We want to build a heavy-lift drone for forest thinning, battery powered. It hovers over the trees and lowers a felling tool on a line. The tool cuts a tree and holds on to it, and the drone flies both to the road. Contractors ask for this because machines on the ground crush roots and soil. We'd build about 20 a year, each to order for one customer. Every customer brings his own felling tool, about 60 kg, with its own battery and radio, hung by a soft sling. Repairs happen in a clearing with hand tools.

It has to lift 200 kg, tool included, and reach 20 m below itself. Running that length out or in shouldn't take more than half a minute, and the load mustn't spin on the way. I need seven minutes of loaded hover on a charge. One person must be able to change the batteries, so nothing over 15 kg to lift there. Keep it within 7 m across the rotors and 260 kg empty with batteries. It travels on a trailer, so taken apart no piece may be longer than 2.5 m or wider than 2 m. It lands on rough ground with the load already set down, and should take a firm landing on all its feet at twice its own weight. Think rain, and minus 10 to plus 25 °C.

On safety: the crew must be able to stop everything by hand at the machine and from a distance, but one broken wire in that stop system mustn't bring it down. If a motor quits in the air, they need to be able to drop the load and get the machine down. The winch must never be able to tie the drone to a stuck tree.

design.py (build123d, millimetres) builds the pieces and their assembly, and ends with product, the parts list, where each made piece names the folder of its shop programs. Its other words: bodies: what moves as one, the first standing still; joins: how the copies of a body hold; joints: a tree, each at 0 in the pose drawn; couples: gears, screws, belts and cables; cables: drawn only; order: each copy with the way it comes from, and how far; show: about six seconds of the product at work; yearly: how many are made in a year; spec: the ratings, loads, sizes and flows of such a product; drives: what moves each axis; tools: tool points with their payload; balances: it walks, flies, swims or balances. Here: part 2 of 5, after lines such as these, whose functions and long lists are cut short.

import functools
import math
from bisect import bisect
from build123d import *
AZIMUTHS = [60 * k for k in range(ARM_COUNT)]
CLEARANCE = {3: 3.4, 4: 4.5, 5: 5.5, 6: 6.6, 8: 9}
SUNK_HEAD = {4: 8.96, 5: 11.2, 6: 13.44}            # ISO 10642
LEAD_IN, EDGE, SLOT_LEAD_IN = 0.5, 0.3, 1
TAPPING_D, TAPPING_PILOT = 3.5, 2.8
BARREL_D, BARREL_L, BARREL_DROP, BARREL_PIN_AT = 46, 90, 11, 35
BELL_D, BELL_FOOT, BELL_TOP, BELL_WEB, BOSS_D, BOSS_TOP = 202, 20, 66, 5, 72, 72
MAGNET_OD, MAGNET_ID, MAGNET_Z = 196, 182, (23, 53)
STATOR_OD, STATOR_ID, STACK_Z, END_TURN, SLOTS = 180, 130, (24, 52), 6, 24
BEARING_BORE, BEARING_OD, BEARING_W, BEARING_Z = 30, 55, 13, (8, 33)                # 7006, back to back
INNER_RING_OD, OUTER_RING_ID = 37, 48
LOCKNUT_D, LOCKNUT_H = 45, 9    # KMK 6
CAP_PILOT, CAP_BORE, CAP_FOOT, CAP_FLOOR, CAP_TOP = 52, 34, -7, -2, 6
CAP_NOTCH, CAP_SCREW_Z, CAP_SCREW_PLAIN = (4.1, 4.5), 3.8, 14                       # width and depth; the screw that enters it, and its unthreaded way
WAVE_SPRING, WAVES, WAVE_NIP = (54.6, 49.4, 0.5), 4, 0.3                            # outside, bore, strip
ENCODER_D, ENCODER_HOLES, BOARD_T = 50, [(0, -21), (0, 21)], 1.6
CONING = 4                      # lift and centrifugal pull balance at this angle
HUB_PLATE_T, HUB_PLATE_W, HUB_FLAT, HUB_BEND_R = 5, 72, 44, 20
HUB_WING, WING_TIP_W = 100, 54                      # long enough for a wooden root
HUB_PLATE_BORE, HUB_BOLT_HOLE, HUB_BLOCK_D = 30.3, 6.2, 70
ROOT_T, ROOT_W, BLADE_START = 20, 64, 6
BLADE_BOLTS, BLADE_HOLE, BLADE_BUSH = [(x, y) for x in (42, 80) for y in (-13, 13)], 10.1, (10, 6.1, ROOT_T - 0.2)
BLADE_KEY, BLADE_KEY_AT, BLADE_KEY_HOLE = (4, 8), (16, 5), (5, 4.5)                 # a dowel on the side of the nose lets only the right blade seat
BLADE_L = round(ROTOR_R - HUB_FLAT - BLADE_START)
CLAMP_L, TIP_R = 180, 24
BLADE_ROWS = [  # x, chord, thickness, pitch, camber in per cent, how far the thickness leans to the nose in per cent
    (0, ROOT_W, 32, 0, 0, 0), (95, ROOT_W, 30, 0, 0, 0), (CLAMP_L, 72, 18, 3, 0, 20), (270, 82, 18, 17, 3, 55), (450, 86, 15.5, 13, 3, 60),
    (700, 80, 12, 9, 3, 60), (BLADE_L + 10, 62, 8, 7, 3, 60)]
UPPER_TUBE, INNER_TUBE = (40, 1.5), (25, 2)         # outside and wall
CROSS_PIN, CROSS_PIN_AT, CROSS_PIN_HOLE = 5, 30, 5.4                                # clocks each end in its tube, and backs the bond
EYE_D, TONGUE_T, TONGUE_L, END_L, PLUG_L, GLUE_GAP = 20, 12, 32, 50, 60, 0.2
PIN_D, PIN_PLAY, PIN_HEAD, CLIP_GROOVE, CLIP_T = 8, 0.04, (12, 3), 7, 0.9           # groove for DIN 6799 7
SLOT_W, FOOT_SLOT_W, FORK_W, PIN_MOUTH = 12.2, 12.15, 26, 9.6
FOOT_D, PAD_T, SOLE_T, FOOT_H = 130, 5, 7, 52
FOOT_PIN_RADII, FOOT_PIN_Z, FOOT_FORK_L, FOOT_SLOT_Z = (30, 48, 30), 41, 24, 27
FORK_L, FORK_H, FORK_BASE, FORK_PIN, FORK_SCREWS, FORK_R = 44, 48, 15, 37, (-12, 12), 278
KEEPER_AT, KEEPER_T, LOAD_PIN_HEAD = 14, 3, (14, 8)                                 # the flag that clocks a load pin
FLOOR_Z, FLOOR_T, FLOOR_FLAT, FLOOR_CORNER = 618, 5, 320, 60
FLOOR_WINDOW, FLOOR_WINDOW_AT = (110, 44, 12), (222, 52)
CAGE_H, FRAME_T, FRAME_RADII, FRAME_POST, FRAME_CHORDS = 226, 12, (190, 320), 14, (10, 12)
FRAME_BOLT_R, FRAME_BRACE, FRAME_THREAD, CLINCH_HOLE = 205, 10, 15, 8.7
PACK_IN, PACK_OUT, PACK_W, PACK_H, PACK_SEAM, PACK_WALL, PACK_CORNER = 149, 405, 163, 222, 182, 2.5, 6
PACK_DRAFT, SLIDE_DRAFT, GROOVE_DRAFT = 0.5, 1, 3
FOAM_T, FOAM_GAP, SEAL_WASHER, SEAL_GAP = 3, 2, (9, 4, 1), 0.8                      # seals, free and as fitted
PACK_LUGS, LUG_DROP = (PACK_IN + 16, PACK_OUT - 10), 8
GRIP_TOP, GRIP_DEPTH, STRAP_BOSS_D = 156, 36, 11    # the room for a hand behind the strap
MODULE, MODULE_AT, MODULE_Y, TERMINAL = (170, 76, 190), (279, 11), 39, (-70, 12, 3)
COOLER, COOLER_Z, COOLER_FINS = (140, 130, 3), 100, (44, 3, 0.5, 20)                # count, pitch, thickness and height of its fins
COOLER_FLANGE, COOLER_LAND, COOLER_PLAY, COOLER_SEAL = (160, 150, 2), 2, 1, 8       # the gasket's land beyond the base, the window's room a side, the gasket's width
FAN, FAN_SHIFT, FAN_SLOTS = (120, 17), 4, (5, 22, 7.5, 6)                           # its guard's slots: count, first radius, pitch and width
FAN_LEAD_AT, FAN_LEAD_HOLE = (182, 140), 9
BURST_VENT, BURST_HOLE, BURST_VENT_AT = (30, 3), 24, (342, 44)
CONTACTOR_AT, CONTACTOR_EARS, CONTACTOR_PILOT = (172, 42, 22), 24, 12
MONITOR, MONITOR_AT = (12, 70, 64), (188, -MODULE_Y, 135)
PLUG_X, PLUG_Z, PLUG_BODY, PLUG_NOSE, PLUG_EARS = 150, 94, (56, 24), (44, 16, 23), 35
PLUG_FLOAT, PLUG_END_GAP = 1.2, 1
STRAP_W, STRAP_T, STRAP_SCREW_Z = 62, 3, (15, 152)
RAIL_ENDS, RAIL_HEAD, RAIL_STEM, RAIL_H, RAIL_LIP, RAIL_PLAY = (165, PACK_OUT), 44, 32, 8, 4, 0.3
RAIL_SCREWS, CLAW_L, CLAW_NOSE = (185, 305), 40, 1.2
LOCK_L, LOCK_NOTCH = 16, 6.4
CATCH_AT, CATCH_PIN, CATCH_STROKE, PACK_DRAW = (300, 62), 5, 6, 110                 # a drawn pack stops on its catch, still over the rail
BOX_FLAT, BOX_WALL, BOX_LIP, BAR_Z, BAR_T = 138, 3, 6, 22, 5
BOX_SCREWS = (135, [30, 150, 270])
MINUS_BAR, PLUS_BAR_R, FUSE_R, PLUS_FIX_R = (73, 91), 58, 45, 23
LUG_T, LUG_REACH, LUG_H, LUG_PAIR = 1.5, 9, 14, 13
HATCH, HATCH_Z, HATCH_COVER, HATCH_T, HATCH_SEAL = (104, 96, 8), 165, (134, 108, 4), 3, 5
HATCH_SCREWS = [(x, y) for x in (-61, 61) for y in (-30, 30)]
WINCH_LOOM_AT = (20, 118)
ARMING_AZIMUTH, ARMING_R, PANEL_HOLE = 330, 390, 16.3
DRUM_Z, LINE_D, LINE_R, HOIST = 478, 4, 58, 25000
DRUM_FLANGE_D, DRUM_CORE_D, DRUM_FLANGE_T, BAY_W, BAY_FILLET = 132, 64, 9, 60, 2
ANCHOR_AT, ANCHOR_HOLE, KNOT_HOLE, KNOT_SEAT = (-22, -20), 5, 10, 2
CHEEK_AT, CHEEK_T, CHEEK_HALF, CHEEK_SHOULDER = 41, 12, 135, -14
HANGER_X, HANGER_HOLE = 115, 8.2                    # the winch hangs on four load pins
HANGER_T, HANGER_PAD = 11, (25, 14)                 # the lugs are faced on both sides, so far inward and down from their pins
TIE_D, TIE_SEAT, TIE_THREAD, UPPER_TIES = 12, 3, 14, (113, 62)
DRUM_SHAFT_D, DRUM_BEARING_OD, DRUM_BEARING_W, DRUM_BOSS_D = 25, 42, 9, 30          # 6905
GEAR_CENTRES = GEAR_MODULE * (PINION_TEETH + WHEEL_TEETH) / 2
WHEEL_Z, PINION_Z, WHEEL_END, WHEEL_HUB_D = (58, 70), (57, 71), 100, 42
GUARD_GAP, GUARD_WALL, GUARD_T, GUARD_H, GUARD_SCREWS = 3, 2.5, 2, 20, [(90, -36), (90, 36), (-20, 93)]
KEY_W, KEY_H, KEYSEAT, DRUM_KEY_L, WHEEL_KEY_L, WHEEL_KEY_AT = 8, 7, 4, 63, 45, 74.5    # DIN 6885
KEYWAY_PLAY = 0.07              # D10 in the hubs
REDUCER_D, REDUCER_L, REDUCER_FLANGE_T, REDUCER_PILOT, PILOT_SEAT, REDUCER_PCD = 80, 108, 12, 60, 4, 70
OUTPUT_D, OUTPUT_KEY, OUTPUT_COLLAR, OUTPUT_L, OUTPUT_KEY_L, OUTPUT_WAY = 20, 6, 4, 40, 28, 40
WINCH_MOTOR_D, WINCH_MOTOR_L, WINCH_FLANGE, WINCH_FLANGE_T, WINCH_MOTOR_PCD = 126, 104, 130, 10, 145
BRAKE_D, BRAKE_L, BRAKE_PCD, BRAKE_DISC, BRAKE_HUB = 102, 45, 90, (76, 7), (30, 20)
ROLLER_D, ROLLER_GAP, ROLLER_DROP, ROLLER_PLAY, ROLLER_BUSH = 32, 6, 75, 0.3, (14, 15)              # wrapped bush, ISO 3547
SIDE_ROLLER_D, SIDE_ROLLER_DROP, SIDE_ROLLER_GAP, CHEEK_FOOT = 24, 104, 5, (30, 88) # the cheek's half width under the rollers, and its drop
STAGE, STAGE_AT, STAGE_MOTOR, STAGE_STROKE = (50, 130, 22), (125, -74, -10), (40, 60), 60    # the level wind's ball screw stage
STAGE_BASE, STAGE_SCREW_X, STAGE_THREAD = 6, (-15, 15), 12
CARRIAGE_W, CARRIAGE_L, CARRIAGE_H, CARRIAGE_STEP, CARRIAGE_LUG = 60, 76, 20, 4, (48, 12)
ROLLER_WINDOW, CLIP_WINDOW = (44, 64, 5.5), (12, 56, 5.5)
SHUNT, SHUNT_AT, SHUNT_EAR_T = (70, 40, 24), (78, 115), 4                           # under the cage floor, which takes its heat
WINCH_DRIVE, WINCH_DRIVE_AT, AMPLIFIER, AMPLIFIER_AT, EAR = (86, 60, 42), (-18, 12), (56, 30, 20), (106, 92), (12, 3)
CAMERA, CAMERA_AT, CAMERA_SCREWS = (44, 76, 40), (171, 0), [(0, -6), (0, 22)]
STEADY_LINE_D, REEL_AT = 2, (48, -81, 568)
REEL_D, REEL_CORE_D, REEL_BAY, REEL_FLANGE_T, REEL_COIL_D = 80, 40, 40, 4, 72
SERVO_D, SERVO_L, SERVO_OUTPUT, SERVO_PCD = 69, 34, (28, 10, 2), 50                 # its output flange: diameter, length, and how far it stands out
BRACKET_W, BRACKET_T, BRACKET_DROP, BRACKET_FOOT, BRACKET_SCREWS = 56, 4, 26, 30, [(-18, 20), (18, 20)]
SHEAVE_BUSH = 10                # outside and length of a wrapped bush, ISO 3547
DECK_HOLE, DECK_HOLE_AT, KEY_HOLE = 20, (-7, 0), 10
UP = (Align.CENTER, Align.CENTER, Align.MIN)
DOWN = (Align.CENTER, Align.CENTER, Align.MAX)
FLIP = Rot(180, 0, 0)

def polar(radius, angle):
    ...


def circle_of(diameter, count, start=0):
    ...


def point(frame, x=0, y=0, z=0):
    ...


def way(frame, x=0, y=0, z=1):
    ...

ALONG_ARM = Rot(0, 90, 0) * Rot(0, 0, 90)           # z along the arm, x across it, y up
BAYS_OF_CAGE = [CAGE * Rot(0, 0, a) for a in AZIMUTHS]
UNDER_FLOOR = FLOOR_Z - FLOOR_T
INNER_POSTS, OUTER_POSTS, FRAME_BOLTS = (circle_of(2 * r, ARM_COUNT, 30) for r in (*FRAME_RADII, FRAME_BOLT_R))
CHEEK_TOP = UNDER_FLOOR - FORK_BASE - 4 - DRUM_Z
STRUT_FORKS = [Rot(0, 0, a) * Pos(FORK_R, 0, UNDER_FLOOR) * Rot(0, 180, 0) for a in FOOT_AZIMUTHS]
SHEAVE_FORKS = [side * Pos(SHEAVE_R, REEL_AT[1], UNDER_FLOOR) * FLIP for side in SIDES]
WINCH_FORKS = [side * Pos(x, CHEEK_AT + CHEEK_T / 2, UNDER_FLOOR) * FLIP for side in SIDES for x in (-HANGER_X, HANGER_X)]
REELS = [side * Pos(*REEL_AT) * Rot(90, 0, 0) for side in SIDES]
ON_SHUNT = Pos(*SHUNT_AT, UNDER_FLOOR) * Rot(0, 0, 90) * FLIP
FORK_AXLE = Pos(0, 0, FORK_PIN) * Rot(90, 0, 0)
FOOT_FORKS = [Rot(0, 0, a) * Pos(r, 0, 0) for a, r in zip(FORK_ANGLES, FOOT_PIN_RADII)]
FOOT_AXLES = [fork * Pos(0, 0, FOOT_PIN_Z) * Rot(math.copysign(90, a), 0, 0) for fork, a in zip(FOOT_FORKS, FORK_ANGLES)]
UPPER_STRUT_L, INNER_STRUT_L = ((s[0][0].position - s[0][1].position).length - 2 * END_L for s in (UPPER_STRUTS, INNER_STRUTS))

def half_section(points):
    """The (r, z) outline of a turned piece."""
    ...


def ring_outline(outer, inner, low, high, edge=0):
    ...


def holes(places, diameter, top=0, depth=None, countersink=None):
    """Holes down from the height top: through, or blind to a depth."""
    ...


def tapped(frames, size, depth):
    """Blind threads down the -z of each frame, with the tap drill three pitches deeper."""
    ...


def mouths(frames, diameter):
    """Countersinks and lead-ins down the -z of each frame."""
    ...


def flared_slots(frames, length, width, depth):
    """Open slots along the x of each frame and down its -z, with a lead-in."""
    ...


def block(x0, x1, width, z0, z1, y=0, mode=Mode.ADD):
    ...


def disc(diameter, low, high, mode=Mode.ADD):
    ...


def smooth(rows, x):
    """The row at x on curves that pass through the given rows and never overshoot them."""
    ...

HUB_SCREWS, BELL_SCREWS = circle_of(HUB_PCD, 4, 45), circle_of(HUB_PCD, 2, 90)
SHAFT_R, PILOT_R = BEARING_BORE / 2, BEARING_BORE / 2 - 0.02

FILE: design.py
def turned(outline):
    with BuildPart() as piece:
        revolve(half_section(outline), Axis.Z)
    return piece.part


SPACER_L = BEARING_Z[1] - BEARING_Z[0] - BEARING_W
INNER_SPACER, OUTER_SPACER = (INNER_RING_OD - 1, BEARING_BORE + 0.2), (BEARING_OD - 0.2, OUTER_RING_ID + 1)


def make_inner_spacer():
    """Ground to length together with the outer one, which sets the bearings' preload."""
    return turned(ring_outline(*INNER_SPACER, 0, SPACER_L, EDGE))


def make_outer_spacer():
    return turned(ring_outline(*OUTER_SPACER, 0, SPACER_L, EDGE))


CAP_R = BEARING_OD / 2 - 0.05
CAP_TAIL = [(CAP_PILOT / 2 - LEAD_IN, CAP_FOOT), (CAP_PILOT / 2, CAP_FOOT + LEAD_IN), (CAP_PILOT / 2, 0), (CAP_R, 0)]
CAP_NOSE = [(CAP_R - EDGE, CAP_TOP), (CAP_R, CAP_TOP - EDGE), (CAP_R, 0)]
CAP_INSIDE = [(OUTER_RING_ID / 2 + 0.5, CAP_TOP), (OUTER_RING_ID / 2 + 0.5, CAP_FLOOR), (CAP_BORE / 2, CAP_FLOOR), (CAP_BORE / 2, CAP_FOOT)]


def make_bearing_cap():
    """The motor's pilot in the shelf, which presses it and the wave spring against the outer rings. Its notch clocks the encoder to the stator"""
    width, depth = CAP_NOTCH
    with BuildPart() as cap:
        revolve(half_section(CAP_TAIL + CAP_NOSE[-2::-1] + CAP_INSIDE), Axis.Z)
        holes(ENCODER_HOLES, 3, CAP_FLOOR, CAP_FLOOR - CAP_FOOT)
        block(0, BEARING_OD, width, CAP_TOP - depth, CAP_TOP, mode=Mode.SUBTRACT)
    return cap.part


def make_wave_spring():
    outside, bore, strip = WAVE_SPRING
    rise, steps = BEARING_Z[0] - CAP_TOP + WAVE_NIP - strip, 8
    with BuildPart() as spring:
        for k in range(steps + 1):
            with BuildSketch(Plane.XZ.rotated((0, 0, 360 / WAVES * k / steps))):
                with Locations(((outside + bore) / 4, strip / 2 + rise * math.cos(math.pi * k / steps) ** 2)):
                    Rectangle((outside - bore) / 2, strip)
        wave = loft(ruled=True, mode=Mode.PRIVATE)
        with PolarLocations(0, WAVES):
            add(wave)
    return spring.part


def make_stator():
    low, high = STACK_Z
    with BuildPart() as stator:
        revolve(half_section(ring_outline(STATOR_OD, STATOR_ID, low, high)), Axis.Z)
        with BuildSketch(Plane.XY.offset(low - END_TURN)):
            with PolarLocations((STATOR_OD + STATOR_ID) / 4 + 1, SLOTS):
                Rectangle(18, 16)
        extrude(amount=high - low + 2 * END_TURN)
    return stator.part


def make_magnet_ring():
    return turned(ring_outline(MAGNET_OD, MAGNET_ID, *MAGNET_Z))


def make_locknut():
    with BuildPart() as nut:
        revolve(half_section([(SHAFT_R, 0), (LOCKNUT_D / 2, 0), (LOCKNUT_D / 2, LOCKNUT_H - 2), (INNER_RING_OD / 2, LOCKNUT_H), (SHAFT_R, LOCKNUT_H)]), Axis.Z)
        with PolarLocations(LOCKNUT_D / 2, 4):
            Box(4, 5, 3 * LOCKNUT_H, mode=Mode.SUBTRACT)
    return nut.part


def make_encoder_board():
    with BuildPart() as board:
        Cylinder(ENCODER_D / 2, BOARD_T, align=UP)
        holes(ENCODER_HOLES, 3.2)
    return board.part


# ================================================================ rotor
HUB_PITCH = (ROOT_T + HUB_PLATE_T) / math.cos(math.radians(CONING))
HUB_BLOCK_T = HUB_PITCH - HUB_PLATE_T
WING = Pos(HUB_FLAT, 0, HUB_PLATE_T + HUB_BEND_R) * Rot(0, -CONING, 0) * Pos(0, 0, -HUB_PLATE_T - HUB_BEND_R)      # underside of a hub plate's raised end
BLADE = Pos(0, 0, BOSS_TOP) * WING * Pos(BLADE_START, 0, HUB_PLATE_T + ROOT_T / 2)
LOWER_BOLTS = [(BLADE_START + x, y) for x, y in BLADE_BOLTS]
UPPER_BOLTS = [(x - HUB_PITCH * math.sin(math.radians(CONING)), y) for x, y in LOWER_BOLTS]
BLADE_KEY_SEATS = [(BLADE_START + BLADE_KEY_AT[0], hand * BLADE_KEY_AT[1]) for hand in (-1, 1)]


def wing_outline(bolts, dowels=()):
    with BuildSketch() as wing:
        Polygon((0, -HUB_PLATE_W / 2), (HUB_WING, -WING_TIP_W / 2), (HUB_WING, WING_TIP_W / 2), (0, HUB_PLATE_W / 2), align=None)
        fillet(wing.vertices().group_by(Axis.X)[-1], 12)
        for places, diameter in ((bolts, HUB_BOLT_HOLE), (dowels, BLADE_KEY[0])):
            for place in places:
                with Locations(place):
                    Circle(diameter / 2, mode=Mode.SUBTRACT)
    return wing.sketch


def hub_plate(bolts, dowels=()):
    """Both ends are bent up by the coning angle."""
    wing = wing_outline(bolts, dowels)
    with BuildPart() as plate:
        Box(HUB_FLAT, HUB_PLATE_W, HUB_PLATE_T, align=(Align.MIN, Align.CENTER, Align.MIN))
        revolve(plate.faces().sort_by(Axis.X)[-1], Axis((HUB_FLAT, 0, HUB_PLATE_T + HUB_BEND_R), (0, -1, 0)), CONING)
        extrude(wing.moved(WING), HUB_PLATE_T, dir=way(WING))
        mirror(about=Plane.YZ)
        holes([(0, 0)], HUB_PLATE_BORE)
        holes(HUB_SCREWS, CLEARANCE[8])
    return plate.part


def make_lower_hub_plate():
    return hub_plate(LOWER_BOLTS, BLADE_KEY_SEATS)


def make_upper_hub_plate():
    return hub_plate(UPPER_BOLTS)


def make_hub_block():
    with BuildPart() as block:
        revolve(half_section(ring_outline(HUB_BLOCK_D, BEARING_BORE, 0, HUB_BLOCK_T, LEAD_IN)), Axis.Z)
        holes(HUB_SCREWS, CLEARANCE[8])
    return block.part


def make_blade_bush():
    """Bonded into the root, and a little shorter than it is thick, so that the plates clamp the wood"""
    return turned(ring_outline(*BLADE_BUSH[:2], 0, BLADE_BUSH[2], EDGE))


def blade_point(x, angle):
    """The skin of the anticlockwise blade: from the nose (0, on +y) over the top to the tail (180) and back underneath."""
    _, chord, thickness, pitch, camber, bias = smooth(BLADE_ROWS, x)
    c, s = math.cos(math.radians(angle)), math.sin(math.radians(angle))
    y = chord * (c / 2 - bias / 500)
    z = thickness / 2 * s * (1 + bias / 100 * c) + chord * camber / 100 * (s * s - 0.5)
    return Vector(x, y, z).rotate(Axis.X, pitch)


@functools.cache
def blade_body():
    stations = [(BLADE_L + 10) * k / 30 for k in range(31)]
    return Solid.make_loft([Wire([Edge.make_spline([blade_point(x, a) for a in range(0, 360, 15)], periodic=True, parameters=list(range(25)))]) for x in stations])


@functools.cache
def make_blade_ccw():
    """Pulls 12 kN at top speed: 15 MPa on its bushes, 15 MPa across them. Blades are paired by moment, and each rotor is balanced by washers under its outer nuts."""
    skin = blade_body()
    with BuildPart() as blade:
        add(skin)
        for side in (-1, 1):
            with Locations((0, 0, side * (ROOT_T / 2 + 10))):
                Box(2 * CLAMP_L, 200, 20, mode=Mode.SUBTRACT)
        extrude(blade_plan(), 40, both=True, mode=Mode.INTERSECT)
        holes(BLADE_BOLTS, BLADE_HOLE)
        holes([BLADE_KEY_AT], BLADE_KEY_HOLE[0], BLADE_KEY_HOLE[1] - ROOT_T / 2, BLADE_KEY_HOLE[1])
    return blade.part


def blade_plan():
    """Rounds the tip off, as seen from above."""
    nose, tail = blade_point(BLADE_L - TIP_R, 0).Y + 2, blade_point(BLADE_L - TIP_R, 180).Y - 2
    with BuildSketch() as plan:
        Polygon((-10, tail - 60), (BLADE_L - 200, tail - 30), (BLADE_L, tail + 3), (BLADE_L, nose - 3), (BLADE_L - 200, nose + 30), (-10, nose + 60), align=None)
        fillet(plan.vertices().group_by(Axis.X)[-1], TIP_R)
    return plan.sketch


def make_blade_cw():
    other = make_blade_ccw()
    with BuildPart() as blade:
        add(other)
        mirror(about=Plane.XZ, mode=Mode.REPLACE)
    return blade.part


# ================================================================ legs
def cross_holes(tube, *heights):
    """Frames on a strut's outside, over its cross pins."""
    return [Pos(tube[0] / 2, 0, z) * Rot(0, 90, 0) for z in heights]


def strut(tube, length):
    diameter, wall = tube
    with BuildPart() as strut_tube:
        revolve(half_section(ring_outline(diameter, diameter - 2 * wall, 0, length)), Axis.Z)
        with Locations(*cross_holes(tube, CROSS_PIN_AT, length - CROSS_PIN_AT)):
            Cylinder(CROSS_PIN_HOLE / 2, 3 * diameter, mode=Mode.SUBTRACT)
    return strut_tube.part


def make_upper_strut():
    return strut(UPPER_TUBE, UPPER_STRUT_L)


def make_inner_strut():
    return strut(INNER_TUBE, INNER_STRUT_L)


def strut_end_outlines(tube):
    """From the eye's end to the collar, from the plug's end to the collar, and the bore that lightens the plug."""
    diameter, wall = tube
    eye, plug = EYE_D / 2, diameter / 2 - wall - GLUE_GAP / 2
    return ([(eye - 5, -eye), (eye, 5 - eye), (eye, TONGUE_L + 2), (diameter / 2, END_L - 4), (diameter / 2, END_L)],
            [(plug - 1, END_L + PLUG_L), (plug, END_L + PLUG_L - 1), (plug, END_L), (diameter / 2, END_L)], diameter - 2 * wall - 6)


TONGUE_FACES = [Rot(0, side * 90, 0) * Pos(0, 0, TONGUE_T / 2) for side in (-1, 1)]


def strut_end(tube):
    head, plug, bore = strut_end_outlines(tube)
    with BuildPart() as end:
        revolve(half_section([(0, -EYE_D / 2)] + head + plug[-2::-1] + [(0, END_L + PLUG_L)]), Axis.Z)
        holes([(0, 0)], bore, END_L + PLUG_L, PLUG_L - 8)
        with Locations(*[(side * (TONGUE_T / 2 + 10), 0, TONGUE_L) for side in (-1, 1)]):
            Box(20, 40, 60, align=DOWN, mode=Mode.SUBTRACT)
        Cylinder(PIN_D / 2, 40, rotation=(0, 90, 0), mode=Mode.SUBTRACT)
        mouths(TONGUE_FACES, PIN_MOUTH)
        with Locations(*cross_holes(tube, END_L + CROSS_PIN_AT)):
            Cylinder(CROSS_PIN / 2, 3 * tube[0], mode=Mode.SUBTRACT)
    return end.part


def make_upper_strut_end():
    return strut_end(UPPER_TUBE)


def make_inner_strut_end():
    return strut_end(INNER_TUBE)


def pin_outline(grip):
    """A clevis pin about the middle of its grip, head on +z."""
    r, tip = (PIN_D - PIN_PLAY) / 2, -grip / 2 - 4.2
    return [(r - 0.8, tip), (r, tip + 0.8), (r, grip / 2), (PIN_HEAD[0] / 2, grip / 2), (PIN_HEAD[0] / 2, grip / 2 + PIN_HEAD[1] - LEAD_IN),
            (PIN_HEAD[0] / 2 - LEAD_IN, grip / 2 + PIN_HEAD[1])]


def clip_groove(grip):
    return -grip / 2 - 0.2 - CLIP_T - 0.05, -grip / 2 - 0.2


def clevis_pin(grip):
    outline = pin_outline(grip)
    with BuildPart() as pin:
        revolve(half_section([(0, outline[0][1]), *outline, (0, outline[-1][1])]), Axis.Z)
        revolve(half_section(ring_outline(PIN_D + 2, CLIP_GROOVE, *clip_groove(grip))), Axis.Z, mode=Mode.SUBTRACT)
    return pin.part


def make_barrel_pin():
    return clevis_pin(BARREL_D)


def make_fork_pin():
    """Quenched and tempered for the hook's sake, whose pin the winch's brake can bend to 370 MPa"""
    return clevis_pin(FORK_W)


def make_roller_pin():
    return clevis_pin(CARRIAGE_W)


def make_load_pin():
    """A shear pin; the screw through its flag holds it in, with its measuring axis upright"""
    shank, (head, height) = pin_outline(FORK_W)[:3], LOAD_PIN_HEAD
    with BuildPart() as pin:
        revolve(half_section([(0, shank[0][1]), *shank, (0, FORK_W / 2)]), Axis.Z)
        disc(head, FORK_W / 2, FORK_W / 2 + height)
        with BuildSketch(Plane.XY.offset(FORK_W / 2)):
            SlotCenterPoint((0, -KEEPER_AT / 2), (0, -KEEPER_AT), 12)
        extrude(amount=KEEPER_T)
        holes([(0, -KEEPER_AT)], CLEARANCE[4])
    return pin.part


def foot_forks():
    with BuildSketch() as forks:
        with Locations(*FOOT_FORKS):
            RectangleRounded(FOOT_FORK_L, FORK_W, 3)
    return forks.sketch


def make_foot():
    """A sole with three forks."""
    forks = foot_forks()
    with BuildPart() as foot:
        with Locations((0, 0, PAD_T)):
            Cylinder(FOOT_D / 2, SOLE_T, align=UP)
        chamfer(foot.edges().group_by(Axis.Z)[0], 1)
        extrude(forks.moved(Pos(0, 0, PAD_T + SOLE_T)), FOOT_H - PAD_T - SOLE_T, dir=(0, 0, 1))
        flared_slots([fork * Pos(0, 0, FOOT_H) for fork in FOOT_FORKS], FOOT_FORK_L + 1, FOOT_SLOT_W, FOOT_H - FOOT_SLOT_Z)
        with Locations(*FOOT_AXLES):
            Cylinder(PIN_D / 2, FORK_W + 2, mode=Mode.SUBTRACT)
        mouths([axle * Pos(0, 0, FORK_W / 2) for axle in FOOT_AXLES], PIN_MOUTH)
    return foot.part


def make_foot_pad():
    with BuildPart() as pad:
        Cylinder(FOOT_D / 2 - 2, PAD_T, align=UP)
    return pad.part


KEEPER_SEAT = FORK_AXLE * Pos(0, -KEEPER_AT, FORK_W / 2)


def make_fork():
    """Hangs under the cage: three take the inner struts, two the sheaves, four the winch."""
    with BuildPart() as fork:
        with BuildSketch():
            RectangleRounded(FORK_L, FORK_W, 4)
        extrude(amount=FORK_H)
        flared_slots([Pos(0, 0, FORK_H)], FORK_L, SLOT_W, FORK_H - FORK_BASE)
        with Locations(FORK_AXLE):
            Cylinder(PIN_D / 2, FORK_W, mode=Mode.SUBTRACT)
        mouths([FORK_AXLE * Pos(0, 0, FORK_W / 2)], PIN_MOUTH)
        with Locations(KEEPER_SEAT):
            Cylinder(2, FORK_W / 2, align=DOWN, mode=Mode.SUBTRACT)
        holes([(x, 0) for x in FORK_SCREWS], 6)
    return fork.part


# ================================================================ battery cage
def in_plan(frames, places):
    return [tuple(point(frame, *place))[:2] for frame in frames for place in places]


def shifted(places, by):
    return [(x + by[0], y + by[1]) for x, y in places]


def ears_of(size):
    return [(side * (size[0] + EAR[0]) / 2, 0) for side in (-1, 1)]


REEL_HALF = REEL_BAY / 2 + REEL_FLANGE_T
SERVO_FRONT = REEL_HALF + SERVO_OUTPUT[2]
SERVO_BACK, BRACKET_TOP = SERVO_FRONT + SERVO_L, UNDER_FLOOR - REEL_AT[2]
BRACKETS = [reel * Pos(0, 0, SERVO_BACK) for reel in REELS]
BRACKET_SEATS = [Pos(x, BRACKET_TOP - BRACKET_T, z) * Rot(90, 0, 0) for x, z in BRACKET_SCREWS]
FORK_HOLES = in_plan(STRUT_FORKS + SHEAVE_FORKS + WINCH_FORKS, [(x, 0) for x in FORK_SCREWS])
BRACKET_HOLES = in_plan(BRACKETS, [seat.position for seat in BRACKET_SEATS])
RAIL_HOLES, CATCH_HOLES = in_plan(BAYS_OF_CAGE, [(x, 0) for x in RAIL_SCREWS]), in_plan(BAYS_OF_CAGE, [CATCH_AT])
BOX_HOLES, SHUNT_HOLES = [polar(BOX_SCREWS[0], a) for a in BOX_SCREWS[1]], in_plan([ON_SHUNT], ears_of(SHUNT))


def make_cage_floor():
    """Top face at z = 0. The two bays over the sheaves keep one side closed."""
    x, y = FLOOR_WINDOW_AT
    with BuildPart() as floor:
        with BuildSketch() as outline:
            RegularPolygon(FLOOR_FLAT, 6, major_radius=False, rotation=30)
            fillet(outline.vertices(), FLOOR_CORNER)
            with Locations(*[Rot(0, 0, a) * Pos(x, side * y) for a in AZIMUTHS for side in (-1, 1) if a % 180 or side > 0]):
                RectangleRounded(*FLOOR_WINDOW, mode=Mode.SUBTRACT)
        extrude(amount=-FLOOR_T)
        holes(INNER_POSTS + OUTER_POSTS, CLEARANCE[6])
        holes(FORK_HOLES, CLEARANCE[6], countersink=SUNK_HEAD[6])
        holes(RAIL_HOLES + BOX_HOLES + BRACKET_HOLES, 5)
        holes(SHUNT_HOLES, 4)
        holes(CATCH_HOLES, 8)
        holes([WINCH_LOOM_AT], DECK_HOLE)
    return floor.part


def on_frame_edge(radius, top):
    return Pos(radius, CAGE_H * top, FRAME_T / 2) * Rot(-90 if top else 90, 0, 0)


FRAME_THREADS = [on_frame_edge(r, False) for r in FRAME_RADII] + [on_frame_edge(FRAME_RADII[1], True)]
FRAME_BOLT_WAYS = [on_frame_edge(FRAME_BOLT_R, top) for top in (False, True)]


def make_cage_frame():
    """Stands between two packs: x is the radius, y the height. Its brace runs up to the bolt under the hub, whose key passes the hole in the lower chord"""
    inner, outer = FRAME_RADII[0] + FRAME_POST / 2, FRAME_RADII[1] - FRAME_POST / 2
    low, high, brace = FRAME_CHORDS[0], CAGE_H - FRAME_CHORDS[1], 2 * FRAME_BOLT_R - inner
    with BuildPart() as frame:
        with BuildSketch():
            with Locations((inner - FRAME_POST, 0)):
                Rectangle(outer - inner + 2 * FRAME_POST, CAGE_H, align=Align.MIN)
        extrude(amount=FRAME_T)
        with BuildSketch() as windows:
            Polygon((inner, low), (outer - FRAME_BRACE, low), (brace, high), (inner, high), align=None)
            Polygon((outer, low), (outer, high), (brace + FRAME_BRACE, high), align=None)
            fillet(windows.vertices(), 2.5)
        extrude(amount=FRAME_T, mode=Mode.SUBTRACT)
        tapped(FRAME_THREADS, 6, FRAME_THREAD)
        with Locations(*FRAME_BOLT_WAYS):
            Cylinder(CLEARANCE[6] / 2, FRAME_CHORDS[1] + 1, align=DOWN, mode=Mode.SUBTRACT)
    return frame.part


def rail_outline():
    start, end = RAIL_ENDS
    with BuildSketch() as outline:
        with Locations(((start + end) / 2, 0)):
            Rectangle(end - start, RAIL_HEAD)
        chamfer(outline.vertices().group_by(Axis.X)[-1], 4)
    return outline.sketch


LOCK_SEAT = Pos(RAIL_ENDS[1], 0, RAIL_H / 2) * ALONG_ARM


def make_rail():
    """A T-rail that overhangs the floor and carries a drawn pack. The pack's strap stops on its tip, and is screwed to it"""
    with BuildPart() as rail:
        extrude(rail_outline(), RAIL_H, dir=(0, 0, 1))
        for side in (-1, 1):
            block(*RAIL_ENDS, RAIL_HEAD - RAIL_STEM, 0, RAIL_LIP, side * RAIL_HEAD / 2, Mode.SUBTRACT)
        holes([(x, 0) for x in RAIL_SCREWS], CLEARANCE[5], RAIL_H, countersink=SUNK_HEAD[5])
        tapped([LOCK_SEAT], 5, LOCK_L - 1)
    return rail.part


def make_catch_body():
    """An index plunger, screwed into the floor from below"""
    with BuildPart() as body:
        with BuildSketch():
            RegularPolygon(5, 6, major_radius=False)
        extrude(amount=-10)
        disc(8, 0, FLOOR_T - 0.5)
        holes([(0, 0)], CATCH_PIN + 0.1)
    return body.part


def make_catch_pin():
    r, tip = CATCH_PIN / 2, FLOOR_T + CATCH_STROKE - 1
    return turned([(0, -18), (8, -18), (8, -14), (5, -10), (r, -10), (r, tip - LEAD_IN), (r - LEAD_IN, tip), (0, tip)])


SOCKET = Pos(BOX_FLAT, 0, PLUG_Z) * ALONG_ARM
PLUG_SCREWS = [(-PLUG_EARS, 0), (PLUG_EARS, 0)]
MINUS_R = sum(MINUS_BAR) / 2
MINUS_FIXINGS, PLUS_FIXINGS = circle_of(2 * MINUS_R, 3, 30), circle_of(2 * PLUS_FIX_R, 2, 30) + circle_of(2 * PLUS_FIX_R, 2, 90)

# One lead to a screw; x points to the lug's barrel.
PACK_MINUS, ARM_MINUS = ([Rot(0, 0, a) * Pos(MINUS_R - 1, side * LUG_PAIR) * Rot(0, 0, -side * 90) for a in AZIMUTHS] for side in (-1, 1))
WINCH_MINUS, *CONVERTER_MINUS = (Rot(0, 0, a) * Pos(MINUS_R, 0) * Rot(0, 0, 90) for a in (90, 330, 210))
PACK_PLUS = [Rot(0, 0, a) * Pos(FUSE_R, 0) for a in AZIMUTHS]
MINUS_LUGS = PACK_MINUS + ARM_MINUS + [WINCH_MINUS] + CONVERTER_MINUS
MINUS_TERMINALS, PLUS_TERMINALS = in_plan(MINUS_LUGS, [(0, 0)]), in_plan(PACK_PLUS, [(0, 0)])
FUSES, SMALL_FUSES = circle_of(2 * FUSE_R, 6, 30) + [(0, 0)], circle_of(2 * PLUS_FIX_R, 2, -30)
HATCHES = [Rot(0, 0, a) * Pos(BOX_FLAT, 0, HATCH_Z) * ALONG_ARM for a in AZIMUTHS[1::2]]
ARMING_WAY = Rot(0, 0, ARMING_AZIMUTH) * Pos(BOX_FLAT / math.cos(math.radians(30)), 0, CAGE_H - 14) * Rot(0, 90, 0)
BOX_H = CAGE_H - FOAM_GAP


def wall_opening(frames, window, screws, proud=0):
    """A window with blind screw bosses behind a wall whose outside is each frame's z = 0. A cover stops on bosses that stand proud."""
    with Locations(*frames):
        with Locations(*[(x, y, proud) for x, y in screws]):
            Cylinder(3.6, 13, align=DOWN)
            Cylinder(TAPPING_PILOT / 2, 11, align=DOWN, mode=Mode.SUBTRACT)
    with BuildSketch(*[Plane(frame) for frame in frames]) as opening:
        RectangleRounded(*window)
    extrude(opening.sketch, -12, mode=Mode.SUBTRACT)


def box_outline(inset, z=0):
    with BuildSketch(Plane.XY.offset(z)) as outline:
        RegularPolygon(BOX_FLAT - inset, 6, major_radius=False, rotation=30)
        fillet(outline.vertices(), 10 - inset)
    return outline.sketch


def make_busbar_box():
    """Seals the live bars in between floor and roof, and carries the six pack sockets. With the packs out, three hatches let a hand in to the fuses."""
    with BuildPart() as box:
        extrude(box_outline(0), BOX_H)
        extrude(box_outline(BOX_WALL, BOX_WALL), BOX_H - 2 * BOX_WALL, mode=Mode.SUBTRACT)
        extrude(box_outline(BOX_LIP, BOX_H), -BOX_WALL, mode=Mode.SUBTRACT)
        with Locations(*MINUS_FIXINGS, *PLUS_FIXINGS):
            Cylinder(6, BAR_Z, align=UP)
        holes(MINUS_FIXINGS + PLUS_FIXINGS, TAPPING_PILOT, BAR_Z, 14)
        wall_opening([Rot(0, 0, a) * SOCKET for a in AZIMUTHS], (PLUG_BODY[0] + 1, PLUG_BODY[1] + 1, 0.5), PLUG_SCREWS)
        wall_opening(HATCHES, HATCH, HATCH_SCREWS, FOAM_GAP)
        holes(BOX_HOLES, CLEARANCE[5], BOX_WALL, BOX_WALL)
        holes([WINCH_LOOM_AT], DECK_HOLE + 8, BOX_WALL, BOX_WALL)
        with Locations(ARMING_WAY):
            Cylinder(3, 20, mode=Mode.SUBTRACT)
    return box.part


def make_box_gasket():
    with BuildPart() as gasket:
        extrude(box_outline(0), FOAM_T)
        extrude(box_outline(BOX_LIP), FOAM_T, mode=Mode.SUBTRACT)
    return gasket.part


def make_hatch_cover():
    with BuildPart() as cover:
        with BuildSketch():
            RectangleRounded(*HATCH_COVER)
        extrude(amount=HATCH_T)
        holes(HATCH_SCREWS, 3.9)
    return cover.part


def make_hatch_gasket():
    width, height, corner = HATCH
    with BuildPart() as gasket:
        with BuildSketch():
            RectangleRounded(width + 2 * HATCH_SEAL, height + 2 * HATCH_SEAL, corner + HATCH_SEAL)
            RectangleRounded(*HATCH, mode=Mode.SUBTRACT)
        extrude(amount=FOAM_T)
    return gasket.part


def make_lug():
    with BuildPart() as lug:
        disc(10, 0, LUG_T)
        block(0, LUG_REACH, 6, 0, LUG_T)
        with Locations((LUG_REACH, 0)):
            Cylinder(3.2, LUG_H, align=UP)
        holes([(0, 0)], 5.3)
    return lug.part


def make_minus_bar():
    with BuildPart() as bar:
        Cylinder(MINUS_BAR[1], BAR_T, align=UP)
        holes([(0, 0)], 2 * MINUS_BAR[0])
        holes(MINUS_TERMINALS, 5)
        holes(MINUS_FIXINGS, 4)
    return bar.part


def make_plus_bar():
    with BuildPart() as bar:
        Cylinder(PLUS_BAR_R, BAR_T, align=UP)
        holes(PLUS_TERMINALS + FUSES + SMALL_FUSES, 5)
        holes(PLUS_FIXINGS, 4)
    return bar.part


def stud_fuse(diameter, height):
    with BuildPart() as fuse:
        Cylinder(diameter / 2, height, align=UP)
        Cylinder(4, height + 6, align=UP)
        Cylinder(2.5, BAR_T, align=DOWN)
    return fuse.part


def make_pack_socket():
    """Its contacts float in the housing and follow the plug, which doesn't bottom"""
    with BuildPart() as socket:
        Box(2 * PLUG_EARS + 12, PLUG_BODY[1] + 6, 3, align=UP)
        Box(*PLUG_BODY, 24, align=DOWN)
        with Locations((-16, 0), (0, 0), (16, 0)):
            Cylinder(4, 28, align=DOWN)
        holes(PLUG_SCREWS, 3.9)
        with Locations((0, 0, PLUG_X - BOX_FLAT - PLUG_NOSE[2] - PLUG_END_GAP)):
            Box(PLUG_NOSE[0] + 2 * PLUG_FLOAT, PLUG_NOSE[1] + 2 * PLUG_FLOAT, 30, align=UP, mode=Mode.SUBTRACT)
    return socket.part


def make_arming_socket():
    with BuildPart() as socket:
        Cylinder(11, 36, align=DOWN)
        Cylinder(8, 14, align=UP)
        holes([(0, 0)], 14, -20, 16)
    return socket.part


def make_arming_plug():
    with BuildPart() as plug:
        Cylinder(7, 15, align=UP)
        Cylinder(10, 18, align=DOWN)
        with Locations(Rot(0, 0, -ARMING_AZIMUTH) * Pos(0, 0, -18)):
            Box(24, 2, 72, align=DOWN)
    return plug.part


# ================================================================ pack: x outward from the aircraft's centre
PACK_L, PACK_MIDDLE = PACK_OUT - PACK_IN, (PACK_OUT + PACK_IN) / 2
MODULE_TOP = MODULE_AT[1] + MODULE[2]
MODULE_START = MODULE_AT[0] - MODULE[0] / 2
CONTACTOR_SCREWS = [(CONTACTOR_AT[0], CONTACTOR_AT[1] + y) for y in (-CONTACTOR_EARS, CONTACTOR_EARS)]
PACK_TERMINALS = [(MODULE_AT[0] + TERMINAL[0], m * MODULE_Y + t * TERMINAL[1]) for m in (-1, 1) for t in (-1, 1)]


def on_wall(x, y, z, facing):
    """A frame on the case's outside: z out of the wall, y up it."""
    return Pos(x, y, z) * Rot(0, 0, facing) * ALONG_ARM


def lean(z):
    """How far the draft has taken the case's walls in at a height."""
    return (PACK_SEAM - z) * math.tan(math.radians(PACK_DRAFT))


PLUG = on_wall(PLUG_X, 0, PLUG_Z, 180)
PLUG_WINDOW, PLUG_BACK, PLUG_THREAD, PLUG_SEAT = (PLUG_NOSE[0] + 0.8, PLUG_NOSE[1] + 0.8, 1), 12, 7, (2 * PLUG_EARS + 14, PLUG_BODY[1] + 8)
STRAP = on_wall(PACK_OUT, 0, 0, 0)
STRAP_SEATS = [STRAP * Pos(0, z) for z in STRAP_SCREW_Z]
LUG_SEATS = [on_wall(x, side * (PACK_W / 2 - lean(PACK_SEAM - LUG_DROP)), PACK_SEAM - LUG_DROP, side * 90) for x in PACK_LUGS for side in (-1, 1)]
COOLERS = [on_wall(MODULE_AT[0], side * (MODULE_Y + MODULE[1] / 2 + COOLER[2]), COOLER_Z, side * 90) * Rot(0, 0, 90 + side * 90) for side in (-1, 1)]      # x outward
FAN_LEADS = [on_wall(FAN_LEAD_AT[0], side * (PACK_W / 2 - lean(FAN_LEAD_AT[1])), FAN_LEAD_AT[1], side * 90) for side in (-1, 1)]
COOLER_WINDOW, COOLER_SEAT = [size + 2 * COOLER_PLAY for size in COOLER[:2]], COOLER_LAND + FOAM_GAP
TUNNEL_HALF, TUNNEL_H = RAIL_HEAD / 2 + RAIL_PLAY, RAIL_H + RAIL_PLAY


def pack_outline(inset, z):
    with BuildSketch(Plane.XY.offset(z)) as outline:
        with Locations((PACK_MIDDLE, 0)):
            RectangleRounded(PACK_L - 2 * inset, PACK_W - 2 * inset, PACK_CORNER - inset)
    return outline.sketch


def tub(wall):
    """The case's outside, or the room a wall inside it."""
    with BuildPart() as body:
        extrude(pack_outline(wall, 0).moved(Pos(0, 0, PACK_SEAM) * FLIP), PACK_SEAM - wall, taper=PACK_DRAFT)
    return body.part


def across_pack(x, half):
    """A section across the pack, from the (y, z) corners of its one half."""
    with BuildSketch(Plane.YZ.offset(x)) as section:
        Polygon(*half, *[(-y, z) for y, z in half[::-1]], align=None)
    return section.sketch


def tunnel_half(wall=0):
    roof = MODULE_AT[1] if wall else TUNNEL_H
    return [(TUNNEL_HALF + wall + (roof + 1) * math.tan(math.radians(GROOVE_DRAFT)), -1), (TUNNEL_HALF + wall, roof)]


def underside(wall=0):
    """What is hollow under the case, a wall larger: the rail's tunnel, the catch's groove and its twin, which are the modules' ledges, and the ramp that pushes the catch down."""
    (x, y), width, high = CATCH_AT, CATCH_PIN + 2 + 2 * wall, MODULE_AT[1] - PACK_WALL + wall
    slope = Plane(Pos(PACK_IN, 0, CATCH_STROKE + 0.5) * Rot(0, 20, 0)).offset(wall)
    with BuildPart() as hollows:
        with BuildSketch():
            with Locations((PACK_IN, y)):
                Rectangle(2 * CLAW_L, width)
        extrude(amount=high + 2, taper=GROOVE_DRAFT)
        split(bisect_by=slope, keep=Keep.BOTTOM)
        with BuildSketch():
            with Locations((x - PACK_DRAW / 2, -y), (x - PACK_DRAW / 2, y)):
                Rectangle(PACK_DRAW + width, width)
        extrude(amount=high, taper=GROOVE_DRAFT)
        extrude(across_pack(PACK_IN if wall else PACK_IN + CLAW_L, tunnel_half(wall)), PACK_L + CLAW_L, dir=(1, 0, 0))
    return hollows.part


def rail_mouth():
    """The tunnel's inner end, where two claws reach under the rail's head; it flares toward the mouth."""
    def section(x, flare, claw):
        stem, head = RAIL_STEM / 2 + RAIL_PLAY + 3 * flare, TUNNEL_HALF + flare
        return across_pack(x, [(stem, -1), (stem, claw), (head, claw), (head, TUNNEL_H + flare)])

    with BuildPart() as mouth:
        loft([section(PACK_IN, round(CLAW_L * math.tan(math.radians(SLIDE_DRAFT)), 1), CLAW_NOSE), section(PACK_IN + CLAW_L, 0, RAIL_LIP - RAIL_PLAY)], ruled=True)
    return mouth.part


def behind_strap(wall=0):
    """The corner that the room for the hand takes off the case."""
    back, top = PACK_OUT - GRIP_DEPTH - wall, GRIP_TOP + wall
    with BuildPart() as corner:
        with BuildSketch(Plane.XZ):
            Polygon((back - lean(0), 0), (PACK_OUT + 1, 0), (PACK_OUT + 1, top), (back - lean(top), top), align=None)
        extrude(amount=PACK_W, both=True)
    return corner.part


def grip_hollow():
    """Open toward the strap, between the case's own floor and sides. The tunnel and the strap's two bosses run through it."""
    def section(x, inset):
        side = PACK_W / 2 - PACK_WALL - inset
        return across_pack(x, [(side - lean(GRIP_TOP), GRIP_TOP - inset), (side - lean(0), PACK_WALL + inset), (TUNNEL_HALF + PACK_WALL + inset + 0.4, PACK_WALL + inset),
                               (TUNNEL_HALF + PACK_WALL + inset, MODULE_AT[1] + inset)][::-1])

    depth = GRIP_DEPTH + 2
    corner = behind_strap()
    with BuildPart() as hollow:
        loft([section(PACK_OUT, 0), section(PACK_OUT - depth, depth * math.tan(math.radians(SLIDE_DRAFT)))], ruled=True)
        add(corner, mode=Mode.INTERSECT)
    return hollow.part


def pack_room():
    """What the mould's core forms: the room, less the modules' stop and the contactor's bosses."""
    room, hollows, corner = tub(PACK_WALL), underside(PACK_WALL), behind_strap(PACK_WALL)
    with BuildPart() as core:
        add(room)
        add([hollows, corner], mode=Mode.SUBTRACT)
        with BuildSketch():
            with Locations((MODULE_START - 1.3, 0)):
                Rectangle(2, PACK_W)
        extrude(amount=MODULE_AT[1] + 10, taper=PACK_DRAFT, mode=Mode.SUBTRACT)
        with Locations(*CONTACTOR_SCREWS):
            Cone(3.6, 3.2, CONTACTOR_AT[2], align=UP, mode=Mode.SUBTRACT)
        with Locations(*[(x, y, CONTACTOR_AT[2]) for x, y in CONTACTOR_SCREWS]):
            Cone(TAPPING_PILOT / 2 - 0.15, TAPPING_PILOT / 2, CONTACTOR_PILOT - 1, align=DOWN)
    return core.part


def make_pack_case():
    outside, hollows, boss = tub(0), [pack_room(), underside(), rail_mouth(), grip_hollow()], GRIP_DEPTH + 2
    with BuildPart() as case:
        add(outside)
        with Locations(*[cooler * Pos(0, 0, COOLER_LAND) for cooler in COOLERS]):                        # upright lands for the coolers' gaskets
            Box(*COOLER_FLANGE[:2], COOLER_LAND + 1, align=DOWN)
        for hollow in hollows:
            add(hollow, mode=Mode.SUBTRACT)
        with Locations(*STRAP_SEATS):
            Cone(STRAP_BOSS_D / 2 + boss * math.tan(math.radians(SLIDE_DRAFT)), STRAP_BOSS_D / 2, boss, align=DOWN)
            Cone(2.65, 3, GRIP_DEPTH, align=DOWN, mode=Mode.SUBTRACT)
        with Locations(PLUG):
            Box(*PLUG_SEAT, 2, align=UP, mode=Mode.SUBTRACT)
        with BuildSketch(Plane(PLUG)):
            RectangleRounded(*PLUG_WINDOW)
        with BuildSketch(*map(Plane, COOLERS)):
            Rectangle(*COOLER_WINDOW)
        extrude(amount=2 * PACK_WALL, both=True, mode=Mode.SUBTRACT)
        holes([BURST_VENT_AT], BURST_HOLE, PACK_WALL, PACK_WALL)
        for seats, diameter in (([PLUG * Pos(x, y) for x, y in PLUG_SCREWS], CLEARANCE[4]), (LUG_SEATS, 3.9), (FAN_LEADS, FAN_LEAD_HOLE)):
            with Locations(*seats):
                Cylinder(diameter / 2, 4 * PACK_WALL, mode=Mode.SUBTRACT)
    return case.part


def make_cooler():
    """Bonded to a module's cold plate through the case's window, which it doesn't touch; its flange squeezes the gasket. The fan blows onto the fins, and the air leaves up and down"""
    (count, pitch, thickness, height), (side, depth), (rings, first, step, slot) = COOLER_FINS, FAN, FAN_SLOTS
    with BuildPart() as cooler:
        with BuildSketch(Plane.XY.offset(height)):
            RectangleRounded(side, side, 6)
            for k in reversed(range(rings)):
                Circle(first + k * step + slot, mode=Mode.SUBTRACT)
                Circle(first + k * step)
            for angle in (-45, 45):
                Rectangle(side, 3, rotation=angle)
        fan = extrude(amount=depth, mode=Mode.PRIVATE)
        Box(*COOLER, align=DOWN)
        Box(*COOLER[:2], COOLER_SEAT, align=UP)
        with Locations((0, 0, COOLER_SEAT)):
            Box(*COOLER_FLANGE, align=UP)
        Box(COOLER[0] - 3, COOLER[1] - 3, height, align=UP, mode=Mode.SUBTRACT)
        with GridLocations(pitch, 0, count, 1):
            Box(thickness, COOLER[1] - 3, height, align=UP)
        with Locations((FAN_SHIFT, 0)):
            add(fan)
    return cooler.part


def make_cooler_gasket():
    """Takes the 0.15 a side by which case and cooler move apart between frost and heat"""
    length, width, _ = COOLER_FLANGE
    with BuildPart() as gasket:
        with BuildSketch():
            Rectangle(length, width)
            Rectangle(length - 2 * COOLER_SEAL, width - 2 * COOLER_SEAL, mode=Mode.SUBTRACT)
        extrude(amount=FOAM_T)
    return gasket.part


def make_burst_vent():
    with BuildPart() as vent:
        disc(BURST_VENT[0], 0, BURST_VENT[1])
    return vent.part


def make_pack_lid():
    rim = PACK_SEAM + FOAM_GAP
    with BuildPart() as lid:
        extrude(pack_outline(0, rim), PACK_H - rim)
        chamfer(lid.edges().group_by(Axis.Z)[-1], 1.5)
        extrude(pack_outline(PACK_WALL, PACK_SEAM), PACK_H - PACK_SEAM - PACK_WALL, mode=Mode.SUBTRACT)
        for x in (MODULE_AT[0] - 30, MODULE_AT[0] + 55):                                                # ribs that stiffen the lid
            block(x, x + PACK_WALL, PACK_W - 2, MODULE_TOP + 1, PACK_H - 2)
        for x in PACK_LUGS:                                                                             # lugs that reach into the case
            for side in (-1, 1):
                block(x - 3.7, x + 3.7, 12, PACK_SEAM - LUG_DROP - 5, rim, side * (PACK_W / 2 - PACK_WALL - 6.3))
                block(x - 3.7, x + 3.7, 14, rim, PACK_H - 2, side * (PACK_W / 2 - PACK_WALL - 5.3))
        with Locations(*LUG_SEATS):
            Cylinder(TAPPING_PILOT / 2, 13.5, align=DOWN, mode=Mode.SUBTRACT)
    return lid.part


def make_pack_gasket():
    with BuildPart() as gasket:
        extrude(pack_outline(0, 0), FOAM_T)
        extrude(pack_outline(FOAM_T, 0), FOAM_T, mode=Mode.SUBTRACT)
    return gasket.part


def make_pack_strap():
    """Bridges the hollow in the pack's outer face, and is its handle. The lock screw clamps its notched foot to the rail."""
    with BuildPart() as strap:
        with BuildSketch():
            RectangleRounded(STRAP_W, PACK_H, 3, align=(Align.CENTER, Align.MIN))
            SlotCenterToCenter(RAIL_H, LOCK_NOTCH, rotation=90, mode=Mode.SUBTRACT)
        extrude(amount=STRAP_T)
        holes([(0, z) for z in STRAP_SCREW_Z], CLEARANCE[5])
    return strap.part


def make_pack_plug():
    """Its flange is bedded upright in adhesive behind the drafted wall, and screwed tight once that has set; its nose has a lead-in."""
    with BuildPart() as plug:
        with Locations((0, 0, -PACK_WALL)):
            Box(2 * PLUG_EARS + 12, PLUG_BODY[1] + 6, PLUG_THREAD + 1, align=DOWN)
            Box(*PLUG_NOSE[:2], PLUG_NOSE[2] + PACK_WALL, align=UP)
            with Locations((-16, 0), (0, 0), (16, 0)):
                Cylinder(4, PLUG_BACK - PACK_WALL, align=DOWN)
        chamfer(plug.edges().group_by(Axis.Z)[-1], 2)
        holes(PLUG_SCREWS, 4, -PACK_WALL, PLUG_THREAD)
    return plug.part


MODULE_POSTS = [(TERMINAL[0], t * TERMINAL[1]) for t in (-1, 1)]


def make_cell_module():
    with BuildPart() as module:
        Box(*MODULE, align=UP)
        with Locations(*MODULE_POSTS):
            Cylinder(7, MODULE[2] + TERMINAL[2], align=UP)
        holes(MODULE_POSTS, 6, MODULE[2] + TERMINAL[2], 12)
    return module.part


def make_pack_fuse():
    reach = MODULE_Y - TERMINAL[1]
    with BuildPart() as fuse:
        Box(16, 2 * reach + 16, 2, align=UP)
        Box(19, 30, 11, align=UP)
        holes([(0, -reach), (0, reach)], CLEARANCE[6])
    return fuse.part


def make_contactor():
    with BuildPart() as contactor:
        with BuildSketch():
            SlotCenterToCenter(2 * CONTACTOR_EARS, 12, rotation=90)
        extrude(amount=3)
        Cylinder(18, 50, align=UP)
        with Locations((0, -9), (0, 9)):
            Cylinder(4, 56, align=UP)
        holes([(0, -CONTACTOR_EARS), (0, CONTACTOR_EARS)], 3.9)
    return contactor.part


def make_cell_monitor():
    with BuildPart() as monitor:
        Box(*MONITOR, align=UP)
    return monitor.part


# ================================================================ winch
ROLLERS = [(LINE_R + side * (ROLLER_D + ROLLER_GAP) / 2, -ROLLER_DROP) for side in (-1, 1)]
TIES = ROLLERS + [(LINE_R + side * UPPER_TIES[0], UPPER_TIES[1]) for side in (-1, 1)]
HANGERS = [(LINE_R + x, UNDER_FLOOR - FORK_PIN - DRUM_Z) for x in (-HANGER_X, HANGER_X)]
REDUCER_SCREWS, WINCH_MOTOR_SCREWS = circle_of(REDUCER_PCD, 4, 45), circle_of(WINCH_MOTOR_PCD, 4, 45)
BRAKE_SCREWS, WINCH_ENCODER_SCREWS = circle_of(BRAKE_PCD, 3, 90), circle_of(34, 2)
CHEEK_LIP, BEARING_SEAT, REAR_PORT = DRUM_BEARING_OD - 4, DRUM_BEARING_W + 0.15, REDUCER_D + 1
REAR_THREADS = shifted(ears_of(WINCH_DRIVE), WINCH_DRIVE_AT) + shifted(ears_of(AMPLIFIER), AMPLIFIER_AT)
STAGE_FLAT = (STAGE_AT[0] - STAGE[0] / 2, STAGE_AT[0] + STAGE[0] / 2 + 2)
HANGER_FACING = (CHEEK_T - HANGER_T) / 2


def cheek_outline():
    """A shield with a flat for the level wind's stage."""
    (foot, drop), (start, end), flat = CHEEK_FOOT, STAGE_FLAT, STAGE_AT[1]
    left, right = LINE_R - CHEEK_HALF, LINE_R + CHEEK_HALF
    with BuildSketch() as outline:
        Polygon((left, CHEEK_TOP), (left, CHEEK_SHOULDER), (LINE_R - foot, -drop), (LINE_R + foot, -drop), (start - 5, flat), (end, flat), (right, CHEEK_SHOULDER), (right, CHEEK_TOP), align=None)
        fillet([v for v in outline.vertices() if v.Y >= CHEEK_SHOULDER], 8)
    return outline.sketch


def hanger_pads():
    """What is faced round each hanger, where the cheek enters its fork."""
    (inward, down), size = HANGER_PAD, 56
    with BuildSketch() as pads:
        with Locations(*[(x + math.copysign(size / 2 - inward, x), y + size / 2 - down) for x, y in HANGERS]):
            RectangleRounded(size, size, 8)
    return pads.sketch


def hanger_seats(side):
    return [seat * Pos(0, 0, -HANGER_FACING) for seat in on_cheek(HANGERS, side, True)]


def stage_threads(side):
    return [Pos(STAGE_AT[0] + x, STAGE_AT[1], side * CHEEK_T / 2) * Rot(90, 0, 0) for x in STAGE_SCREW_X]


def on_cheek(places, side, outer):
    """Frames that stand on a cheek's outer or inner face. side: 1 for the front cheek, whose inner face is z = 0, and -1 for the rear one."""
    return [Pos(x, y, side * CHEEK_T * outer) * (Location() if (side > 0) == outer else FLIP) for x, y in places]


def cheek_seats(side, places, diameter, depth):
    seats = on_cheek(places, side, False)
    with Locations(*seats):
        Cylinder(diameter / 2, depth, align=DOWN, mode=Mode.SUBTRACT)
        Cone(diameter / 2, diameter / 2 + LEAD_IN, LEAD_IN, align=DOWN, mode=Mode.SUBTRACT)


def cheek_holes(side):
    """The ties are spigots in both cheeks, and line the bearing seats up."""
    cheek_seats(side, [(0, 0)], DRUM_BEARING_OD, BEARING_SEAT)
    cheek_seats(side, TIES, TIE_D, TIE_SEAT)
    holes([(0, 0)], CHEEK_LIP)
    holes(TIES, CLEARANCE[6])
    mouths(on_cheek(TIES, side, True), SUNK_HEAD[6])
    holes(HANGERS, HANGER_HOLE)
    for z in (0, CHEEK_T - HANGER_FACING):
        extrude(hanger_pads().moved(Pos(0, 0, side * z)), HANGER_FACING, dir=(0, 0, side), mode=Mode.SUBTRACT)
    mouths(hanger_seats(side), PIN_MOUTH)
    tapped(stage_threads(side), 5, STAGE_THREAD)


def make_front_cheek():
    with BuildPart() as cheek:
        extrude(cheek_outline(), CHEEK_T, dir=(0, 0, 1))
        cheek_holes(1)
        cheek_seats(1, [(GEAR_CENTRES, 0)], REDUCER_PILOT, PILOT_SEAT)
        holes([(GEAR_CENTRES, 0)], OUTPUT_WAY)
        holes(shifted(REDUCER_SCREWS, (GEAR_CENTRES, 0)), CLEARANCE[6], CHEEK_T, countersink=SUNK_HEAD[6])
        holes(GUARD_SCREWS, 4)
        holes(shifted(CAMERA_SCREWS, CAMERA_AT), CLEARANCE[4])
    return cheek.part


def make_rear_cheek():
    """The gear motor goes in and out through its port."""
    with BuildPart() as cheek:
        extrude(cheek_outline(), CHEEK_T, dir=(0, 0, -1))
        cheek_holes(-1)
        holes([(GEAR_CENTRES, 0)], REAR_PORT)
        holes(REAR_THREADS, 4)
    return cheek.part


TIE_HALF, TIE_R = CHEEK_AT + TIE_SEAT, TIE_D / 2 - 0.01


def make_tie():
    """Four join the cheeks; the lower two are the axles of the fairlead's rollers"""
    with BuildPart() as tie:
        Cylinder(TIE_R, 2 * TIE_HALF)
        chamfer(tie.edges().filter_by(GeomType.CIRCLE), LEAD_IN)
        tapped([Pos(0, 0, TIE_HALF), FLIP * Pos(0, 0, TIE_HALF)], 6, TIE_THREAD)
    return tie.part


# Outside, bore and length. The hoist line runs between two long rollers, and then between the level wind's two side rollers.
ROLLER, SIDE_ROLLER = (ROLLER_D, ROLLER_BUSH[0], 2 * (CHEEK_AT - ROLLER_PLAY)), (SIDE_ROLLER_D, SHEAVE_BUSH, ROLLER_WINDOW[0] - 2 * ROLLER_PLAY)


def make_roller():
    return turned(ring_outline(*ROLLER[:2], 0, ROLLER[2], LEAD_IN))


def make_side_roller():
    return turned(ring_outline(*SIDE_ROLLER[:2], 0, SIDE_ROLLER[2], LEAD_IN))


def wrapped_bush(bore, outside, length):
    return turned(ring_outline(outside + 0.05, bore + 0.04, -length / 2, length / 2))


DRUM_HALF = BAY_W / 2 + DRUM_FLANGE_T
KEYWAY_TO = DRUM_SHAFT_D / 2 + 3.3
KNOT_DEPTH = DRUM_CORE_D / 2 - KNOT_SEAT
ANCHOR = Pos(ANCHOR_AT[0], DRUM_CORE_D / 2, ANCHOR_AT[1]) * Rot(-90, 0, 0)


def keyway(width, to):
    Box(to, width + KEYWAY_PLAY, 600, align=(Align.MIN, Align.CENTER, Align.CENTER), mode=Mode.SUBTRACT)


def make_drum():
    """Seven layers of line at the rated load bend its flanges to 80 MPa. The line passes through the core, and its knot sinks into a pocket."""
    with BuildPart() as drum:
        Cylinder(DRUM_FLANGE_D / 2, 2 * DRUM_HALF)
        Cylinder(DRUM_BOSS_D / 2, 2 * CHEEK_AT)
        with BuildSketch(Plane.XZ):
            with Locations((DRUM_CORE_D / 2, 0)):
                RectangleRounded(DRUM_FLANGE_D, BAY_W, BAY_FILLET, align=(Align.MIN, Align.CENTER))
        revolve(axis=Axis.Z, mode=Mode.SUBTRACT)
        with Locations(ANCHOR):
            Cylinder(ANCHOR_HOLE / 2, 2 * DRUM_CORE_D, mode=Mode.SUBTRACT)
            Cylinder(KNOT_HOLE / 2, KNOT_DEPTH, align=DOWN, mode=Mode.SUBTRACT)
            with Locations((0, 0, -KNOT_DEPTH)):
                Cone(0, KNOT_HOLE / 2, 0.3 * KNOT_HOLE, align=DOWN, mode=Mode.SUBTRACT)
        holes([(0, 0)], DRUM_SHAFT_D)
        mouths([Pos(0, 0, CHEEK_AT), FLIP * Pos(0, 0, CHEEK_AT)], DRUM_SHAFT_D + 2 * LEAD_IN)
        keyway(KEY_W, KEYWAY_TO)
    return drum.part


def make_line_coil():
    return turned(ring_outline(2 * LINE_R - LINE_D, DRUM_CORE_D, -BAY_W / 2 + 0.2, BAY_W / 2 - 0.2, BAY_FILLET))


DRUM_SHAFT_HEAD, DRUM_SHAFT_END = -CHEEK_AT - DRUM_BEARING_W, WHEEL_END - 0.5
DRUM_SHAFT_R = DRUM_SHAFT_D / 2 - 0.01
DRUM_SHAFT_OUTLINE = [(DRUM_SHAFT_R - 1, DRUM_SHAFT_END), (DRUM_SHAFT_R, DRUM_SHAFT_END - 1), (DRUM_SHAFT_R, DRUM_SHAFT_HEAD),
                      (DRUM_BOSS_D / 2, DRUM_SHAFT_HEAD), (DRUM_BOSS_D / 2, DRUM_SHAFT_HEAD - 2)]
KEYSEATS = [(0, DRUM_KEY_L), (WHEEL_KEY_AT, WHEEL_KEY_L)]


def key_frame(z):
    return Pos(DRUM_SHAFT_D / 2 - KEYSEAT, 0, z) * Rot(0, 90, 0)


def key(length):
    with BuildSketch() as outline:
        SlotOverall(length, KEY_W)
    return Solid.extrude(outline.face(), (0, 0, KEY_H))
